Subject: Small air gripper for our robot arm range

Hello,

We sell small robot arms and tooling by catalogue to schools, labs and small shops. We need a miniature pneumatic angular gripper, with two jaws that swing on pivots. Users will bolt on fingers of their own, each with one M3 screw, and a finger must go back to the same place after it has been off. We expect to sell 1,000 a year, and the works cost should stay under 80 euros.

It handles parts of up to 65 g. At 6 bar the two fingers together must press with 10 N, 14 mm from the pivots. Each jaw opens 15 degrees from parallel, give or take 1, in 0.02 s. Parts must be centred, and still be held when they are 1 mm under nominal width. It must open and close at 3 bar and stand 8 bar.

At rest, one jaw must carry 40 N along the gripper's axis, or 0.4 N m about its pivot. Students also lean on things: 100 N pushing one jaw inwards at the grip point must do no damage.

Without fingers, fittings and switches it should weigh under 45 g. With the jaws open it should stay within 40 mm wide, 18 mm thick and 45 mm above the bracket.

The bracket is flat, with a threaded M6 x 1 hole right through its 10 mm. The arm has two air lines from a 5/2 valve, and you may use one or both. They end in M3 fittings with a 3 mm stud and a face seal. Our switches are the short 4 mm C-slot kind, 10 mm long with the lead out of the side. They must report open and closed.

It works indoors in the dry on filtered air, so IP20 is enough. Worn seals should be replaceable, and we need room for a printed label.

Regards,
Purchasing, robot tooling

---

**Working loads and a leaning student**

1. The grip asks for 10 N x 14 mm = 140 N mm from the pair of jaws. With 5 N on each side and a friction of 0.2, the part is held with 2 N against its weight of 0.64 N. The student's push is ten times the grip: 100 N x 14 mm = 1,400 N mm on one jaw. The first figure sizes the cylinder, the second the metal.

**One piston, two mirrored jaws**

2. Each jaw is a bell crank on one pin. Its arm reaches through a window in the cylinder wall and ends in a round nose of 3 mm, which lies in a 3.1 mm waist round the piston. One waist moves both noses, so the jaws mirror each other and centre the part. Links would do the same, but need four more pins and their bores. A plain wedge drives one way only and needs a spring to return.

3. The bore is 10 mm and the noses sit 7.2 mm inboard of the pivots. At 6 bar the thrust is 78.5 mm² x 0.6 MPa = 47 N, less an estimated 10 N of seal drag: 37 N. The pair then gets 37 x 7.2 = 266 N mm. A bore of 8 mm leaves 20 N with the same drag, or 145 N mm, and friction at pins and noses would use up that margin.

4. Air drives both strokes. At 3 bar the piston has 23.6 - 10 = 13.6 N to spare. A return spring must itself beat the 10 N of drag, which would leave under 4 N for closing.

**Gripping parts that are too thin**

5. The piston's stops let the jaws swing 15 degrees out and 3 degrees in past parallel, a stroke of 2.43 mm. Users make their fingers to meet a nominal part with the jaws parallel, where the driven piston still stands 0.3 mm off the floor and its whole thrust reaches the part. Half the waist's play costs 0.05 / 7.2 rad = 0.4 degrees. The other 2.6 degrees close the fingers by about 1.2 mm between them.

**Noses that must not dent the piston**

6. With the jaw 3 degrees in, the nose's lever is 6.9 mm, so the student's push puts 1,400 / 6.9 = 203 N on it. A round of R1.5, 3 mm wide, then presses on a steel flank with 0.418 x √(203 x 210,000 / 4.5) = 1,290 MPa. An aluminium piston would be lighter but would dent. The piston is stainless steel 420, hardened and ground. The jaw is 16MnCr5, case hardened below the finger pad; the pad stays soft so that its thread doesn't crack. The jaw's neck, 3 mm thick and just under 2 mm high, lies 2.8 mm from the nose's centre and bends with 203 x 2.8 / (3 x 1.96² / 6), or about 300 MPa.

**A body that is also the cylinder**

7. Bore, jaw slots and mounting stud are cut in one piece of aluminium 7075-T6. A steel liner would add a piece and two seals. Hard anodising gives the bore its wearing surface instead, and the cost aim settles it. The bore is cut to 10.03 mm, so that the coat closes it to 10.

8. The stud's relief is 4.7 mm across. Tightened to 4 N m it carries about 3.3 kN, or 190 MPa, and some 260 MPa with the twist. That is about half of what 7075-T6 stands, but nearly all of what 6061-T6 does.

9. The pins are 3 x 13.8 mm needle rollers. The back cheek is reamed to 2.98 mm and retains the pin; the front one, at 2.99 mm, only carries it. A tight front hole would drag that cheek onto the jaw during pressing, and the jaw has only 0.05 mm of play in its slot.

**A seal that passes the windows once**

10. Two O-rings seal the piston, one on each side of the windows. In service neither reaches a window, but on the way in the lower one must pass them, and both must pass the upper air hole. At these places the bore widens to 10.5 mm over 30 degree ramps, so no edge cuts them. The waist between them breathes through the open slots, which IP20 allows.

11. A plug under a circlip closes the bore. At 8 bar it pushes with 95 mm² x 0.8 MPa = 76 N on the 6.3 mm² of groove shoulder that the circlip covers, or 12 MPa.

**Switches beside the stem, air at the back**

12. Two C-slots run up the sides of the stem. The magnet hangs under the piston in an aluminium holder, level with the slots and clear of the piston's steel. The lower port opens into the space around it. The upper port is blind and offset to where the wall is deep enough for 3.2 mm of full thread; a 1 mm slanted hole leads on to the cylinder.

13. Each jaw has an M3 thread and two 1.5 mm dowel holes, which return the finger to its place. All these holes go through, so one jaw serves both sides.

**Making 1,000 a year**

- Body: turned and bored from 32 mm bar, milled, jig-drilled, hard anodised. Threads and pin holes are masked.
- Jaws: laser-cut blanks, milled all over, hardened, ground, blackened. 2,000 a year don't repay a mould.
- Piston: turned, tapped, slotted, hardened, ground.
- Plug and magnet holder: turned from 6061-T6; the plug is tapped.
- Label: die-cut polyester film.
- Bought: pins, O-rings, magnet, circlip.

**Assembly**

1. Bond the holder into the piston and the magnet into the holder; fit the greased seals.
2. Push the piston down to the floor, where its waist faces the windows.
3. Slide each greased jaw in sideways until its nose lies in the waist.
4. Press both pins in from the front, with the back face on the anvil.
5. Fit the plug with its seal, then the circlip.
6. Test for leaks, swing and force; stick on the label.

For new piston seals, take out the circlip, lift the plug with an M2 x 16 screw in its top, press the pins on and out of the back, draw the jaws, and lift the piston like the plug. This needs a small press. Air through the upper port would lift the plug too, but with the circlip out it can shoot it into someone's face: 1 bar already pushes with 9.5 N. So plug and piston each have a blind M2 hole in the top, 2.4 mm deep. In the 2.9 mm plug it leaves a floor of 0.5 mm and, above the tap's lead and the room for chips, 1.2 mm of full thread, or three turns; M3 would get less than two. With only half of the thread counted, at 160 MPa, it shears at π x 2 x 1.2 / 2 x 160 = 600 N, far more than the seals' drag. The plug's seal can catch on the circlip groove on its way out, so renew it too.

**Check against the brief**

- Grip, 10 N: met. The lowest lever gives 37 x 6.9 / 14 = 18 N before friction at pins and noses; seal drag to be tested.
- Payload, 65 g: met, with about three times its weight in friction.
- Opening, 15 ± 1 degrees: not shown yet. Play leaves about 14.7 when driven, and 0.1 mm of error between pivot, waist and plug can cost 0.1 / 8.4 rad = 0.7 more. These tolerances have to be worked out before release.
- 0.02 s a stroke: to be tested.
- Centring: met by the common waist, within the noses' play.
- Parts 1 mm under size: nominally to about 1.2 mm, but 0.1 x 6.9 / 14 = 0.05 mm of error between floor, waist and pivot can use up the surplus, so this chain needs the same sum. The fingers then lean by some 2 degrees, as on any angular gripper.
- 3 bar: to be tested; the estimate leaves 13.6 N. 8 bar: met; the 0.8 mm wall between bore and jaw slot gets 0.8 x 5.5 / 0.8 = 5.5 MPa and the circlip's shoulder 12, of the 500 or so that 7075-T6 stands.
- 40 N along the axis: met; the pin presses on the cheeks with only 40 / (2 x 3 x 4.3) = 1.6 MPa. 0.4 N m: missed as a holding moment. The jaw is strong enough, but at 6 bar the air alone holds only 47 x 6.9 = 324 N mm, so the jaw can be moved to its stop. Question to purchasing, to be answered before release: is it enough that the jaw carries this load at its stop? If it must stay put, the bore has to grow to 12 mm, which holds 113 x 0.6 x 6.9 = 468 N mm, but the larger body and piston may then pass 45 g. The model doesn't have that bore, and its walls and mass have to be worked out.
- 100 N push: met; the flank's 1,290 MPa compare with over 2,000 before hardened 420 dents, the neck's 300 with about 600 before the jaw's core yields.
- Mass under 45 g: met; the pieces' volumes add up to about 38 g, so the 35 g specified has to be corrected.
- Size with jaws open: met, 35.3 x 15 mm and 40.4 mm above the bracket.
- M6 hole, M3 fittings, finger screws and dowels: met; the stud ends 0.5 mm inside the bracket, and both ports take a 3 mm stud.
- Switches: they fit, slid in from the base before the gripper is mounted; the reading is to be tested. "Closed" should read with the element 3.5 to 5 mm above the base, "open" at 10.5 to 12 mm. Longer switches with an end lead need a bracket that leaves the slots free.
- IP20, label: met; no gap admits a 12.5 mm ball, and the label measures 24.5 x 9.5 mm. Seals replaceable: met, with a press; how often the back holes stand it is to be tested.
- 80 euros: not costed; prices for all pieces and the assembly time are needed before release. The single body, the common jaw, the bought pins and the lack of moulds serve it.

Weak spots I accept: the wall between circlip groove and jaw slot is only 0.6 mm, though no air reaches it. The stud sets no angle, so users line up the jaws with a shim and not by more torque. The stroke can't be adjusted.

design.py (build123d, millimetres) builds the pieces and their assembly, and ends with product, the parts list, where each made piece names the folder of its shop programs. Its other words: bodies: what moves as one, the first standing still; joins: how the copies of a body hold; joints: a tree, each at 0 in the pose drawn; flexible: thin and springy; stops: copies that meet at the end of a range; loops: pins that close a linkage; order: each copy with the way it comes from, and how far; show: about six seconds of the product at work; stands: false if it is held, hung or bolted down; mounted: what a wall, door or bench holds; along: threaded on before the wire is fixed; part_of: the larger machine; yearly: how many are made in a year; spec: the ratings, loads, sizes and flows of such a product; drives: what moves each axis; tools: tool points with their payload.

FILE: design.py
"""Miniature pneumatic angular gripper: bore 10, double acting, two jaws that open 15 degrees each.

A hardened spool-shaped piston runs in the body's own bore. The round noses of two bell-crank jaws reach through
windows into its waist: air under the plug closes the jaws, air over the floor opens them. Empty jaws close
3 degrees past parallel, so a part that is gripped with parallel jaws takes the whole thrust.
"""
from math import cos, pi, radians, sin, sqrt, tan

from build123d import *


# ---- Body, outside
STUD_D, STUD_PITCH, STUD_LENGTH, STUD_CHAMFER = 6, 1, 9.5, 0.7  # mount: ISO 261 M6 x 1, base seated, 4 N m at most
RELIEF_D, RELIEF_WIDTH, RELIEF_RADIUS, RELIEF_ANGLE = 4.7, 1.5, 0.6, 30  # thread relief with the radius and flank of DIN 76
STEM_D, STEM_LENGTH, STEM_FILLET, BASE_CHAMFER = 21, 15, 1, 0.2
BAR_D, WIDTH, THICKNESS, HEAD_HEIGHT = 32, 28, 15, 18
TOP_WIDTH, SHOULDER_ANGLE, EDGE_CHAMFER = 13.5, 30, 0.4
ANODISE = 0.03  # the hard coat closes each bore and slot by its thickness; only threads and pin holes are masked
RELIEF_FLANK = (STUD_D - RELIEF_D) / 2 / tan(radians(RELIEF_ANGLE))
BASE_Z = STUD_LENGTH
HEAD_Z = BASE_Z + STEM_LENGTH
TOP_Z = HEAD_Z + HEAD_HEIGHT
SHOULDER_Z = TOP_Z - (WIDTH - TOP_WIDTH) / 2 * tan(radians(SHOULDER_ANGLE))

# ---- Holes
M3_D, M3_PITCH, M3_CORE, M3_CHAMFER = 3, 0.5, 2.5, 0.25  # ISO 261
LEAD_IN, EDGE_BREAK, DRILL_POINT = 0.3, 0.2, 118
M2_D, M2_PITCH, M2_CORE, M2_CHAMFER = 2, 0.4, 1.6, 0.2  # ISO 261: a screw in the top lifts plug and piston out
PULL_THREAD = 1.2  # full thread
PULL_TAP_DEPTH = PULL_THREAD + 1.5 * M2_PITCH  # bottoming tap, as in the closing port
PULL_DEPTH = PULL_TAP_DEPTH + 1.5 * M2_PITCH  # flat-bottomed, with a floor of 0.5 left in the plug

# ---- Pivots: needle rollers to DIN 5402, pressed into both cheeks
PIVOT_X, PIVOT_Z = 11, TOP_Z - 8
PIN_D, PIN_LENGTH, PIN_DOME = 3, 13.8, 0.5
PIN_HOLE_D = PIN_D - 0.01  # front cheek: a light fit, so that pressing doesn't close the slot on the jaw
PIN_SEAT_D = PIN_D - 0.02  # back cheek, which lies on the anvil: ISO 286 R7, the press fit that retains the pin

# ---- Jaw, about its pivot, +x outward
SWING = 15  # outward from parallel
OVERTRAVEL = 3  # inward from parallel
JAW_THICKNESS, SHANK_WIDTH, JAW_BORE = 4, 6, PIN_D + 0.03
JAW_TIP, JAW_HEEL = 14.8, 6.7  # above and below the pivot
PAD_WIDTH, PAD_HEIGHT, PAD_RELIEF_ANGLE = 7.7, 4.4, 20
TIP_RADIUS, HEEL_RADIUS, BLEND_RADIUS = 0.4, 1, 1.8
FINGER_SCREW = (-0.9, 11)  # finger mount: one ISO 261 M3 screw and two dowels
DOWEL_D, DOWEL_OFFSET = 1.5, 2.5  # H7 for ISO 2338 dowels; an end mill sizes them in place of a reamer
ARM, ARM_DROP = 7.2, 5.75  # the nose, inboard of the pivot and below it
NOSE_D, NOSE_WIDTH, NOSE_STEP_X = 3, 3, -3.2
NOSE_TIP, NOSE_TIP_RADIUS, NOSE_TIP_ANGLE = 0.7, 0.5, 8  # the nose is cut short on a slant, to clear the waist's core
NECK_LENGTH, NECK_TOP_ANGLE, NECK_BOTTOM_ANGLE, HEEL_START_X = 2.7, 7, 17, -1.5
PAD_X, PAD_FOOT = SHANK_WIDTH / 2 - PAD_WIDTH, JAW_TIP - PAD_HEIGHT
SHANK_TOP = PAD_FOOT - (PAD_WIDTH - SHANK_WIDTH) / tan(radians(PAD_RELIEF_ANGLE))
DOWELS = [(FINGER_SCREW[0] - way * DOWEL_OFFSET, FINGER_SCREW[1] + way * DOWEL_OFFSET) for way in (1, -1)]
NOSE_X, NOSE_Z = PIVOT_X - ARM, PIVOT_Z - ARM_DROP
SHUT_LIFT, OPEN_LIFT = (ARM * sin(radians(a)) + ARM_DROP * (1 - cos(radians(a))) for a in (-OVERTRAVEL, SWING))  # from parallel jaws
STROKE = OPEN_LIFT - SHUT_LIFT

# ---- Jaw slots, windows and sensor grooves
SLOT_WIDTH, SLOT_FLOOR_X = JAW_THICKNESS + 0.05 + ANODISE, 6.3
WINDOW_Z, WINDOW_HEIGHT, WINDOW_RADIUS, WINDOW_INNER_X = NOSE_Z + 0.4, 5.3, 1, 4.6
# 4 mm C-slots for short cylinder switches (10 long, as SMC D-F8), whose lead leaves sideways through the mouth
SENSOR_X, SENSOR_D, SENSOR_MOUTH = 8.5, 4.2, 3.2
LEDGE_X = 7.6  # the window's sill stands out over the groove, and stops a switch short of the jaw
SLOT_STEPS = [(LEDGE_X, HEAD_Z), (SLOT_FLOOR_X, WINDOW_Z)]  # each floor, and the centre of its round end

# ---- Cylinder
CYLINDER_D, FLOOR_Z = 10, BASE_Z + 11
BORE_D = CYLINDER_D + ANODISE  # fine-bored oversize, so that it is 10 H7 with its coat
MOUTH_D, MOUTH_CHAMFER = 11, 0.5
CLIP_GROOVE_D, CLIP_GROOVE_WIDTH, CLIP_LAND = 11.4, 1.1, 1.1  # groove to DIN 472 for a bore of 11
SEAT_Z, RAMP_ANGLE = TOP_Z - 4.85, 30  # the cone that stops the plug on its way in, and the slope of all ramps
GALLERY_D, GALLERY_Z = 10.5, TOP_Z - 6.2  # the bore is wider at orifice and windows, so the seals go in unharmed
SUMP_D, SUMP_Z = 7, BASE_Z + 3  # room for the magnet under the floor
CLIP_GROOVE_Z = TOP_Z - CLIP_LAND - CLIP_GROOVE_WIDTH
WINDOW_BOTTOM_Z, WINDOW_TOP_Z = WINDOW_Z - WINDOW_HEIGHT / 2, WINDOW_Z + WINDOW_HEIGHT / 2
RAMP = (GALLERY_D - BORE_D) / 2 / tan(radians(RAMP_ANGLE))
CLIP_RAMP = (CLIP_GROOVE_D - MOUTH_D) / 2 / tan(radians(RAMP_ANGLE))  # leads the plug's seal past the groove
SEAT_LENGTH = (MOUTH_D - GALLERY_D) / 2 / tan(radians(RAMP_ANGLE))

# ---- Air ports on the back, for M3 x 0.5 fittings with a face seal
OPEN_PORT = (0, BASE_Z + 5)  # tapped right through into the sump
CLOSE_PORT, PORT_THREAD = (-6.3, TOP_Z - 5.7), 3.2  # blind and flat-bottomed; the full thread takes a stud of 3
TAP_LEAD, CHIP_ROOM = 1.5 * M3_PITCH, 1.5 * M3_PITCH  # bottoming tap, DIN 2197 form E
CLOSE_TAP_DEPTH = PORT_THREAD + TAP_LEAD
CLOSE_PORT_DEPTH = CLOSE_TAP_DEPTH + CHIP_ROOM
ORIFICE_D, ORIFICE_ANGLE, ORIFICE_OFFSET, ORIFICE_DEPTH = 1, 20, 0.65, 7
ORIFICE_START = (CLOSE_PORT[0] - ORIFICE_OFFSET, THICKNESS / 2, CLOSE_PORT[1])
ORIFICE_WAY = (sin(radians(ORIFICE_ANGLE)), -cos(radians(ORIFICE_ANGLE)), 0)

# ---- Circlip DIN 472 11 x 1, as fitted
CLIP_THICKNESS, CLIP_BACK, CLIP_ECCENTRIC, CLIP_GAP_ANGLE = 1, 1.5, 0.25, 20
LUG_D, LUG_HOLE_D, LUG_RADIUS, LUG_ANGLE = 2.2, 1.2, 4.35, 34

# ---- Plug, from its underside. Air holds it up against the circlip; the play under it lets the circlip in.
PLUG_D, PLUG_LENGTH, PLUG_PLAY = MOUTH_D - ANODISE - 0.05, 2.9, 0.15
PLUG_Z = TOP_Z - CLIP_LAND - CLIP_THICKNESS - PLUG_LENGTH
PLUG_SEAL_BORE, PLUG_SEAL_CORD = 9, 1  # O-ring to ISO 3601, squeezed 21%
PLUG_GROOVE_D, PLUG_GROOVE_WIDTH, PLUG_GROOVE_Z = 9.45, 1.4, 1.4
PLUG_TIP_D = MOUTH_D - 2 * (SEAT_Z + PLUG_PLAY - PLUG_Z) * tan(radians(RAMP_ANGLE))
PLUG_CONE = (PLUG_D - PLUG_TIP_D) / 2 / tan(radians(RAMP_ANGLE))

# ---- Piston, from its foot: hardened and ground, with 0.04 of play in the coated bore
PISTON_Z = FLOOR_Z - SHUT_LIFT  # with parallel jaws it stands clear of the floor
PISTON_D, PISTON_LENGTH = CYLINDER_D - 0.04, PLUG_Z - STROKE - FLOOR_Z
FOOT_D, BOSS_D, BOSS_HEIGHT = 9, 5, 0.4  # foot and boss are the two stops
WAIST_D, WAIST_RADIUS, WAIST_WIDTH, WAIST_Z = 3, 0.5, NOSE_D + 0.1, NOSE_Z - PISTON_Z
SEAL_BORE, SEAL_CORD = 7, 1.5  # O-rings to ISO 3601 in sliding glands: stretched under 6%, squeezed 11%
SEAL_GROOVE_D, SEAL_GROOVE_WIDTH, SEAL_GROOVE_RADIUS = 7.4, 1.8, 0.2
SEAL_ZS = (WAIST_Z - 5.4, WAIST_Z + 4.45)
GROOVES = [(WAIST_Z, WAIST_D, WAIST_WIDTH, WAIST_RADIUS), *[(z, SEAL_GROOVE_D, SEAL_GROOVE_WIDTH, SEAL_GROOVE_RADIUS) for z in SEAL_ZS]]
AIR_SLOT_WIDTH, AIR_SLOT_DEPTH = 2, 0.4  # lets air under the whole piston while it stands on the floor
SOCKET_D, SOCKET_DEPTH, SOCKET_RADIUS = 5.8, 4.5, 0.5  # for the magnet's holder

# ---- Magnet, magnetised along its axis. Its aluminium holder keeps it off the steel and level with the middle of the grooves:
# a switch reads "closed" with its element 3.5 to 5 above the base, and "open" at 10.5 to 12.
MAGNET_D, MAGNET_LENGTH, MAGNET_Z = 4, 3, BASE_Z + 5  # its underside, flush with the holder's
GLUE_GAP, VENT_D = 0.1, 3  # the vent lets the air out of the socket as the holder goes in
HOLDER_D, HOLDER_LENGTH, POCKET_D = SOCKET_D - GLUE_GAP, PISTON_Z + SOCKET_DEPTH - MAGNET_Z, MAGNET_D + GLUE_GAP

# ---- Label
LABEL_WIDTH, LABEL_LENGTH, LABEL_THICKNESS, LABEL_Z = 9.5, 24.5, 0.1, BASE_Z + 14.6
FIELD_WIDTH, FIELD_LENGTH, FIELD_RADIUS, FIELD_Z = 14, 30, 2, BASE_Z + 16.8

# ---- Ratings
RATED_BAR, MOST_BAR, STROKE_SECONDS = 6, 8, 0.02
GRIP_REACH, GRIP_NEWTONS, PAYLOAD_KG, GRAMS = 14, 10, 0.065, 35
JAW_NEWTONS, JAW_NEWTON_METRES = 40, 0.4  # rated loads on one jaw at rest
HAND_NEWTONS, SEAL_DRAG = 100, 10
RATED_NEWTONS, PEAK_NEWTONS = (round(pi / 4 * CYLINDER_D**2 * bar / 10 - SEAL_DRAG) for bar in (RATED_BAR, MOST_BAR))

SIDES = (1, -1)
UPRIGHT = (Align.CENTER, Align.CENTER, Align.MIN)
OUTWARD = (Align.MIN, Align.CENTER)


def radial(*points):
    """(diameter, z) points as the corners of a half section."""
    return [(d / 2, z) for d, z in points]


def drill_point(d):
    """The length of a twist drill's point."""
    return d / 2 / tan(radians(DRILL_POINT / 2))


def pull_hole(top):
    """The tapped hole in the top of plug and piston, as (diameter, z) points from its rim to its floor."""
    return [(M2_D + 2 * M2_CHAMFER, top), (M2_D, top - M2_CHAMFER), (M2_D, top - PULL_TAP_DEPTH),
            (M2_CORE, top - PULL_TAP_DEPTH), (M2_CORE, top - PULL_DEPTH), (0, top - PULL_DEPTH)]


def drilled(start, way, d, depth, flat=False):
    """What a twist drill takes away, with its point, or a flat-bottom drill."""
    with BuildPart() as hole:
        with BuildSketch(Plane.XZ):
            Polygon(*radial((0, 0), (d, 0), (d, depth), (0, depth if flat else depth + drill_point(d))), align=None)
        revolve(axis=Axis.Z)
    return Plane(origin=start, z_dir=way) * hole.part


def on_face(y, *points):
    """Places (x, z) on the face at y, looking out of it."""
    return [Plane(origin=(x, y, z), z_dir=(0, y, 0)).location for x, z in points]


def make_body():
    with BuildPart() as body:
        # Turned blank: stud, stem and head
        with BuildSketch(Plane.XZ) as blank:
            Polygon(*radial(
                (0, 0), (STUD_D - 2 * STUD_CHAMFER, 0), (STUD_D, STUD_CHAMFER),
                (STUD_D, BASE_Z - RELIEF_WIDTH - RELIEF_FLANK), (RELIEF_D, BASE_Z - RELIEF_WIDTH), (RELIEF_D, BASE_Z),
                (STEM_D - 2 * BASE_CHAMFER, BASE_Z), (STEM_D, BASE_Z + BASE_CHAMFER), (STEM_D, HEAD_Z),
                (BAR_D, HEAD_Z), (BAR_D, TOP_Z), (0, TOP_Z)), align=None)
            fillet(blank.vertices().sort_by_distance((STEM_D / 2, HEAD_Z, 0))[0], STEM_FILLET)
            fillet(blank.vertices().sort_by_distance((RELIEF_D / 2, BASE_Z, 0))[0], RELIEF_RADIUS)
        revolve(axis=Axis.Z)

        # Flats, sides and shoulders
        with BuildSketch(Plane.XZ):
            Polygon((-WIDTH / 2, 0), (WIDTH / 2, 0), (WIDTH / 2, SHOULDER_Z), (TOP_WIDTH / 2, TOP_Z),
                    (-TOP_WIDTH / 2, TOP_Z), (-WIDTH / 2, SHOULDER_Z), align=None)
        extrude(amount=THICKNESS / 2, both=True, mode=Mode.INTERSECT)
        flat_edges = body.faces().filter_by(Axis.Y).edges()
        chamfer(flat_edges.filter_by_position(Axis.Z, HEAD_Z + STEM_FILLET, TOP_Z + 1), EDGE_CHAMFER)

        # Cylinder with its sump, its galleries, the plug's seat and the circlip's groove
        with BuildSketch(Plane.XZ):
            Polygon(*radial(
                (0, SUMP_Z), (SUMP_D, SUMP_Z), (SUMP_D, FLOOR_Z), (BORE_D, FLOOR_Z),
                (BORE_D, WINDOW_BOTTOM_Z - RAMP), (GALLERY_D, WINDOW_BOTTOM_Z), (GALLERY_D, WINDOW_TOP_Z), (BORE_D, WINDOW_TOP_Z + RAMP),
                (BORE_D, GALLERY_Z - RAMP), (GALLERY_D, GALLERY_Z), (GALLERY_D, SEAT_Z - SEAT_LENGTH), (MOUTH_D, SEAT_Z),
                (MOUTH_D, CLIP_GROOVE_Z - CLIP_RAMP), (CLIP_GROOVE_D, CLIP_GROOVE_Z),
                (CLIP_GROOVE_D, TOP_Z - CLIP_LAND), (MOUTH_D, TOP_Z - CLIP_LAND),
                (MOUTH_D, TOP_Z - MOUTH_CHAMFER), (MOUTH_D + 2 * MOUTH_CHAMFER, TOP_Z), (0, TOP_Z)), align=None)
        revolve(axis=Axis.Z, mode=Mode.SUBTRACT)

        for side in SIDES:
            across = Plane(origin=(0, 0, 0), x_dir=(0, side, 0), z_dir=(side, 0, 0))
            # Jaw slot: its outer part runs out round into the stem, its inner part ends in the window
            for floor, end in SLOT_STEPS:
                with BuildSketch(across.offset(floor)):
                    SlotCenterPoint((0, TOP_Z), (0, end), SLOT_WIDTH)
                extrude(amount=WIDTH / 2, mode=Mode.SUBTRACT)
            # Window for the jaw's arm, whose sill is the ledge
            with BuildSketch(across.offset(WINDOW_INNER_X)):
                with Locations((0, WINDOW_Z)):
                    RectangleRounded(SLOT_WIDTH, WINDOW_HEIGHT, WINDOW_RADIUS)
            extrude(amount=LEDGE_X - WINDOW_INNER_X, mode=Mode.SUBTRACT)
            # Sensor groove and its mouth
            add(drilled((side * SENSOR_X, 0, BASE_Z), (0, 0, 1), SENSOR_D, STEM_LENGTH), mode=Mode.SUBTRACT)
            with BuildSketch(across.offset(SENSOR_X)):
                with Locations((0, BASE_Z + STEM_LENGTH / 2)):
                    Rectangle(SENSOR_MOUTH, STEM_LENGTH)
            extrude(amount=WIDTH / 2, mode=Mode.SUBTRACT)
        sides = body.faces().filter_by(Axis.X).group_by(Axis.X)
        slot_edges = (sides[0] + sides[-1]).edges().filter_by(Axis.Z).filter_by_position(Axis.Y, -SLOT_WIDTH, SLOT_WIDTH)
        chamfer(slot_edges, LEAD_IN)

        # Pin holes, in line through both cheeks
        for side, d in zip(SIDES, (PIN_SEAT_D, PIN_HOLE_D)):
            with Locations(*on_face(side * THICKNESS / 2, (PIVOT_X, PIVOT_Z), (-PIVOT_X, PIVOT_Z))):
                CounterSinkHole(d / 2, PIN_HOLE_D / 2 + EDGE_BREAK, THICKNESS / 2, 90)

        # Air ports, and the orifice from the closing port to the gallery under the plug
        for port, depth in ((OPEN_PORT, THICKNESS / 2), (CLOSE_PORT, CLOSE_TAP_DEPTH)):
            with Locations(*on_face(THICKNESS / 2, port)):
                CounterSinkHole(M3_D / 2, M3_D / 2 + M3_CHAMFER, depth, 90)
        add(drilled((CLOSE_PORT[0], THICKNESS / 2, CLOSE_PORT[1]), (0, -1, 0), M3_CORE, CLOSE_PORT_DEPTH, flat=True), mode=Mode.SUBTRACT)
        add(drilled(ORIFICE_START, ORIFICE_WAY, ORIFICE_D, ORIFICE_DEPTH), mode=Mode.SUBTRACT)

        # Label field
        with BuildSketch(Plane.XZ.offset(THICKNESS / 2)):
            with Locations((0, FIELD_Z)):
                RectangleRounded(FIELD_WIDTH, FIELD_LENGTH, FIELD_RADIUS)
        extrude(amount=-LABEL_THICKNESS, mode=Mode.SUBTRACT)
    return body.part


def jaw_outline():
    """The bell crank in the flat: finger pad, shank, heel, and the arm, whose neck clears the waist's flanks."""
    nose, radius, back = Vector(-ARM, -ARM_DROP), NOSE_D / 2, SHANK_WIDTH / 2
    top_angle, bottom_angle = radians(NECK_TOP_ANGLE), radians(NECK_BOTTOM_ANGLE)
    nose_top = nose + Vector(sin(top_angle), cos(top_angle)) * radius
    nose_bottom = nose + Vector(sin(bottom_angle), -cos(bottom_angle)) * radius
    throat = nose_bottom + Vector(cos(bottom_angle), sin(bottom_angle)) * NECK_LENGTH
    rise = sqrt(radius**2 - NOSE_TIP**2)
    toe = [nose + Vector(-NOSE_TIP, way * rise).rotate(Axis.Z, NOSE_TIP_ANGLE) for way in (1, -1)]
    heel = [(HEEL_START_X, -JAW_HEEL), (back, -JAW_HEEL)]
    tip = [(back, JAW_TIP), (PAD_X, JAW_TIP)]
    inner = [(PAD_X, PAD_FOOT), (-back, SHANK_TOP), (-back, nose_top.Y + (back + nose_top.X) * tan(top_angle))]
    with BuildSketch() as outline:
        with BuildLine():
            Polyline(nose_bottom, throat, *heel, *tip, *inner, nose_top)
            ThreePointArc(nose_top, nose + Vector(0, radius), toe[0])
            Line(*toe)
            ThreePointArc(toe[1], nose - Vector(0, radius), nose_bottom)
        make_face()
        for corners, size in (([throat, *inner], BLEND_RADIUS), (heel, HEEL_RADIUS), (tip, TIP_RADIUS), (toe, NOSE_TIP_RADIUS)):
            fillet([outline.vertices().sort_by_distance(Vector(corner))[0] for corner in corners], size)
    return outline.sketch


def make_jaw():
    with BuildPart() as jaw:
        with BuildSketch(Plane.XZ):
            add(jaw_outline())
        extrude(amount=JAW_THICKNESS / 2, both=True)
        chamfer(jaw.faces().filter_by(Axis.Y).edges(), EDGE_BREAK)

        # The arm is thinned on both sides, to pass the window's round corners
        with BuildSketch():
            with Locations((NOSE_STEP_X, 0)):
                Rectangle(ARM, 2 * JAW_THICKNESS, align=(Align.MAX, Align.CENTER))
                Rectangle(ARM, NOSE_WIDTH, align=(Align.MAX, Align.CENTER), mode=Mode.SUBTRACT)
        extrude(amount=-2 * JAW_HEEL, mode=Mode.SUBTRACT)

        # Pivot bore, finger screw and dowel holes go through, so one jaw serves both sides
        for points, d, lead in (([(0, 0)], JAW_BORE, LEAD_IN), ([FINGER_SCREW], M3_D, M3_CHAMFER), (DOWELS, DOWEL_D, EDGE_BREAK)):
            for side in SIDES:
                with Locations(*on_face(side * JAW_THICKNESS / 2, *points)):
                    CounterSinkHole(d / 2, d / 2 + lead, JAW_THICKNESS, 90)
    return jaw.part


def make_piston():
    crown = PISTON_LENGTH - BOSS_HEIGHT
    with BuildPart() as piston:
        # Spool with a chamfered foot, and a stop boss on its crown
        with BuildSketch(Plane.XZ):
            Polygon(*radial(
                (0, 0), (FOOT_D, 0), (PISTON_D, (PISTON_D - FOOT_D) / 2), (PISTON_D, crown - EDGE_BREAK),
                (PISTON_D - 2 * EDGE_BREAK, crown), (BOSS_D, crown), (BOSS_D, PISTON_LENGTH), *pull_hole(PISTON_LENGTH)), align=None)
            # The waist that drives both jaws, and the seal grooves, all with round roots
            for z, root, width, radius in GROOVES:
                with Locations((root / 2, z)):
                    RectangleRounded(BORE_D, width, radius, align=OUTWARD, mode=Mode.SUBTRACT)
        revolve(axis=Axis.Z)
        # Socket for the magnet's holder
        with Locations(Plane.YX):
            CounterSinkHole(SOCKET_D / 2, SOCKET_D / 2 + LEAD_IN, SOCKET_DEPTH, 90)
        fillet(piston.edges().filter_by_position(Axis.Z, SOCKET_DEPTH - 0.01, SOCKET_DEPTH + 0.01), SOCKET_RADIUS)
        # Air slot across the foot
        with BuildSketch():
            Rectangle(BORE_D, AIR_SLOT_WIDTH)
        extrude(amount=AIR_SLOT_DEPTH, mode=Mode.SUBTRACT)
    return piston.part


def make_magnet_holder():
    with BuildPart() as holder:
        Cylinder(HOLDER_D / 2, HOLDER_LENGTH, align=UPRIGHT)
        chamfer(holder.edges().filter_by(GeomType.CIRCLE).sort_by(Axis.Z)[-1], SOCKET_RADIUS)
        # Pocket for the magnet, and the vent
        with Locations(Plane.YX):
            CounterSinkHole(POCKET_D / 2, POCKET_D / 2 + LEAD_IN, MAGNET_LENGTH, 90)
            Hole(VENT_D / 2, HOLDER_LENGTH)
    return holder.part


def make_plug():
    with BuildPart() as plug:
        with BuildSketch(Plane.XZ):
            Polygon(*radial((0, 0), (PLUG_TIP_D, 0), (PLUG_D, PLUG_CONE), (PLUG_D, PLUG_LENGTH - EDGE_BREAK),
                            (PLUG_D - 2 * EDGE_BREAK, PLUG_LENGTH), *pull_hole(PLUG_LENGTH)), align=None)
            # Seal groove
            with Locations((PLUG_GROOVE_D / 2, PLUG_GROOVE_Z)):
                Rectangle(PLUG_D, PLUG_GROOVE_WIDTH, align=OUTWARD, mode=Mode.SUBTRACT)
        revolve(axis=Axis.Z)
    return plug.part


def make_label():
    with BuildPart() as label:
        with BuildSketch():
            SlotOverall(LABEL_LENGTH, LABEL_WIDTH, rotation=90)
        extrude(amount=LABEL_THICKNESS)
    return label.part


def make_pivot_pin():
    end, rim = PIN_LENGTH / 2, PIN_LENGTH / 2 - PIN_DOME
    with BuildPart() as pin:
        with BuildSketch(Plane.XZ):
            with BuildLine():
                for side in SIDES:
                    TangentArc((0, side * end), (PIN_D / 2, side * rim), tangent=(1, 0))
                Line((PIN_D / 2, -rim), (PIN_D / 2, rim))
                Line((0, -end), (0, end))
            make_face()
        revolve(axis=Axis.Z)
    return pin.part


def make_circlip():
    gap = CLIP_GROOVE_D * tan(radians(CLIP_GAP_ANGLE))
    with BuildPart() as clip:
        with BuildSketch():
            Circle(CLIP_GROOVE_D / 2)
            with Locations((0, -CLIP_ECCENTRIC)):
                Circle(CLIP_GROOVE_D / 2 - CLIP_BACK + CLIP_ECCENTRIC, mode=Mode.SUBTRACT)
            Polygon((0, 0), (-gap, -CLIP_GROOVE_D), (gap, -CLIP_GROOVE_D), align=None, mode=Mode.SUBTRACT)
            with PolarLocations(LUG_RADIUS, 2, -90 - LUG_ANGLE, 2 * LUG_ANGLE, endpoint=True):
                Circle(LUG_D / 2)
                Circle(LUG_HOLE_D / 2, mode=Mode.SUBTRACT)
        extrude(amount=CLIP_THICKNESS)
    return clip.part


def o_ring(bore, cord):
    with BuildPart() as ring:
        Torus((bore + cord) / 2, cord / 2)
    return ring.part


def make_piston_seal():
    return o_ring(SEAL_BORE, SEAL_CORD)


def make_plug_seal():
    return o_ring(PLUG_SEAL_BORE, PLUG_SEAL_CORD)


def make_magnet():
    with BuildPart() as magnet:
        Cylinder(MAGNET_D / 2, MAGNET_LENGTH, align=UPRIGHT)
        chamfer(magnet.edges().filter_by(GeomType.CIRCLE), EDGE_BREAK)
    return magnet.part


if __name__ == "__main__":
    jaw, pin, seal = make_jaw(), make_pivot_pin(), make_piston_seal()
    assembly = Compound(children=[
        Location((0, 0, 0)) * make_body(),  # Body-1
        Location((PIVOT_X, 0, PIVOT_Z)) * jaw,  # Jaw-1
        Location((-PIVOT_X, 0, PIVOT_Z), (0, 0, 180)) * jaw,  # Jaw-2
        *[Location((side * PIVOT_X, 0, PIVOT_Z), (90, 0, 0)) * pin for side in SIDES],  # Pivot pin
        Location((0, 0, PISTON_Z)) * make_piston(),  # Piston-1
        *[Location((0, 0, PISTON_Z + z)) * seal for z in SEAL_ZS],  # Piston seal
        Location((0, 0, MAGNET_Z)) * make_magnet_holder(),  # Magnet holder-1
        Location((0, 0, MAGNET_Z)) * make_magnet(),  # Magnet-1
        Location((0, 0, PLUG_Z)) * make_plug(),  # Plug-1
        Location((0, 0, PLUG_Z + PLUG_GROOVE_Z)) * make_plug_seal(),  # Plug seal-1
        Location((0, 0, PLUG_Z + PLUG_LENGTH)) * make_circlip(),  # Circlip-1
        Location((0, LABEL_THICKNESS - THICKNESS / 2, LABEL_Z), (90, 0, 0)) * make_label(),  # Label-1
    ])

product = {
    "name": "Miniature pneumatic angular gripper",
    "yearly": 1000,
    "pieces": {
        "Body": {"folder": "body", "material": "aluminium 7075-T6", "finish": "#525c4f anodised aluminium"},
        "Jaw": {"folder": "jaw", "material": "case-hardening steel 16MnCr5", "finish": "#54646a blackened steel"},
        "Piston": {"folder": "piston", "material": "stainless steel 420", "finish": "stainless steel"},
        "Magnet holder": {"folder": "magnet_holder", "material": "aluminium 6061-T6", "finish": "aluminium"},
        "Plug": {"folder": "plug", "material": "aluminium 6061-T6", "finish": "aluminium"},
        "Label": {"folder": "label", "material": "PET", "finish": "white plastic"},
        "Pivot pin": {"bought": "needle roller DIN 5402 3 x 13.8 G2, sort 0/-0.002, round ends, hardened and ground",
                      "material": "bearing steel 100Cr6", "finish": "steel"},
        "Piston seal": {"bought": "ORING 7x1.5", "material": "rubber NBR"},
        "Plug seal": {"bought": "ORING 9x1", "material": "rubber NBR"},
        "Magnet": {"bought": "MAGNET 4x3"},
        "Circlip": {"bought": "internal circlip DIN 472 11 x 1", "material": "spring steel", "finish": "blackened steel", "flexible": True},
    },
    "bodies": {
        "body": ["Body-1"],
        "piston": ["Piston-1", "Piston seal-1", "Piston seal-2", "Magnet holder-1", "Magnet-1"],
        "right jaw": ["Jaw-1"],
        "left jaw": ["Jaw-2"],
    },
    "joins": [
        ["Pivot pin-1", "Body-1", "press"],
        ["Pivot pin-2", "Body-1", "press"],
        ["Magnet-1", "Magnet holder-1", "glue"],
        ["Magnet holder-1", "Piston-1", "glue"],
        ["Circlip-1", "Body-1", "snap"],  # closed with pliers and let go in its groove
        ["Label-1", "Body-1", "glue"],
    ],
    "joints": [
        # The piston is also free to spin, which changes nothing
        {"name": "piston", "type": "slide", "on": "body", "moves": "piston", "at": [0, 0, NOSE_Z], "axis": [0, 0, 1], "range": [SHUT_LIFT, OPEN_LIFT]},
        {"name": "right jaw", "type": "hinge", "on": "body", "moves": "right jaw", "at": [PIVOT_X, 0, PIVOT_Z], "axis": [0, 1, 0], "range": [-OVERTRAVEL, SWING]},
        {"name": "left jaw", "type": "hinge", "on": "body", "moves": "left jaw", "at": [-PIVOT_X, 0, PIVOT_Z], "axis": [0, -1, 0], "range": [-OVERTRAVEL, SWING]},
    ],
    # Each jaw's nose runs in the piston's waist; its backlash of under 1 degree is left out
    "loops": [
        {"between": ["piston", "right jaw"], "type": "slot", "at": [NOSE_X, 0, NOSE_Z], "axis": [0, 1, 0], "along": [1, 0, 0]},
        {"between": ["piston", "left jaw"], "type": "slot", "at": [-NOSE_X, 0, NOSE_Z], "axis": [0, 1, 0], "along": [1, 0, 0]},
    ],
    "stops": [
        {"joint": "piston", "at": SHUT_LIFT, "between": ["Piston-1", "Body-1"]},
        {"joint": "piston", "at": OPEN_LIFT, "between": ["Piston-1", "Plug-1"]},
    ],
    # No electrics. Air at 3 to 8 bar comes from a 5/2 valve on the robot: the lower port opens the jaws, the upper one closes them.
    "drives": [{"joint": "piston", "by": ["Body-1", "Piston-1"], "rated": RATED_NEWTONS, "peak": PEAK_NEWTONS,
                "speed": round(STROKE / STROKE_SECONDS)}],
    "tools": [{"on": "Jaw-1", "at": [PIVOT_X + PAD_X, 0, PIVOT_Z + GRIP_REACH], "payload_kg": PAYLOAD_KG}],
    # Bore, seals, waist, noses and pivot bores get a film of NLGI 2 lithium grease as they go in
    "order": [
        {"put": ["Body-1"]},
        {"group": "piston", "steps": [
            {"put": ["Piston-1"]},
            {"put": ["Magnet holder-1"], "from": [0, 0, -1], "travel": 8},
            {"put": ["Magnet-1"], "from": [0, 0, -1], "travel": 6},
            {"put": ["Piston seal-1"], "from": [0, 0, -1], "travel": 12},
            {"put": ["Piston seal-2"], "from": [0, 0, 1], "travel": 6},
        ]},
        {"put": ["@piston"], "from": [0, 0, 1], "travel": 32},
        {"put": ["Jaw-1"], "from": [1, 0, 0], "travel": 15},
        {"put": ["Jaw-2"], "from": [-1, 0, 0], "travel": 15},
        {"put": ["Pivot pin-1", "Pivot pin-2"], "from": [0, -1, 0], "travel": 18},
        {"group": "plug", "steps": [
            {"put": ["Plug-1"]},
            {"put": ["Plug seal-1"], "from": [0, 0, -1], "travel": 5},
        ]},
        {"put": ["@plug"], "from": [0, 0, 1], "travel": 15},
        {"put": ["Circlip-1"], "from": [0, 0, 1], "travel": 12},
        {"put": ["Label-1"], "from": [0, -1, 0], "travel": 5},
    ],
    "show": [
        {"move": {"piston": OPEN_LIFT}, "seconds": 1.2},
        {"move": {"piston": 0}, "seconds": 1},
        {"move": {"piston": 0}, "seconds": 0.8},
        {"move": {"piston": OPEN_LIFT}, "seconds": 1},
        {"move": {"piston": SHUT_LIFT}, "seconds": 1},
        {"move": {"piston": OPEN_LIFT}, "seconds": 0.5},
        {"move": {"piston": 0}, "seconds": 0.5},
    ],
    "stands": False,
    "mounted": ["Body-1"],
    "part_of": "industrial robot",
    "spec": {
        "grams": GRAMS,
        "size": [WIDTH, THICKNESS, PIVOT_Z + JAW_TIP],
        "ip": 20,
        "mates": [["Body-1", "M6"], ["Body-1", "M3"], ["Jaw-1", "M3"], ["Jaw-2", "M3"]],
        "work": [{"drive": "piston", "by": "fluid", "out": name, "travel": SWING + OVERTRAVEL, "newtons": GRIP_NEWTONS * GRIP_REACH,
                  "rated": RATED_NEWTONS} for name in ("right jaw", "left jaw")],
        "loads": [
            {"in": "Body-1", "bar": MOST_BAR},
            {"on": "Jaw-1", "newtons": JAW_NEWTONS, "way": [0, 0, 1], "at": [PIVOT_X + FINGER_SCREW[0], 0, PIVOT_Z + FINGER_SCREW[1]]},
            {"joint": "right jaw", "newton_metres": JAW_NEWTON_METRES},
            {"on": "Jaw-2", "newtons": HAND_NEWTONS, "way": [1, 0, 0], "at": [-PIVOT_X - SHANK_WIDTH / 2, 0, PIVOT_Z + GRIP_REACH]},
        ],
        "flows": [
            {"of": "air", "bar": MOST_BAR, "bore": ORIFICE_D, "in": [OPEN_PORT[0], THICKNESS / 2 - 1, OPEN_PORT[1]],
             "out": [(SUMP_D + HOLDER_D) / 4, 0, FLOOR_Z]},
            {"of": "air", "bar": MOST_BAR, "bore": ORIFICE_D, "in": [CLOSE_PORT[0], THICKNESS / 2 - 1, CLOSE_PORT[1]],
             "out": [0, 0, PLUG_Z - STROKE / 2]},
        ],
    },
}
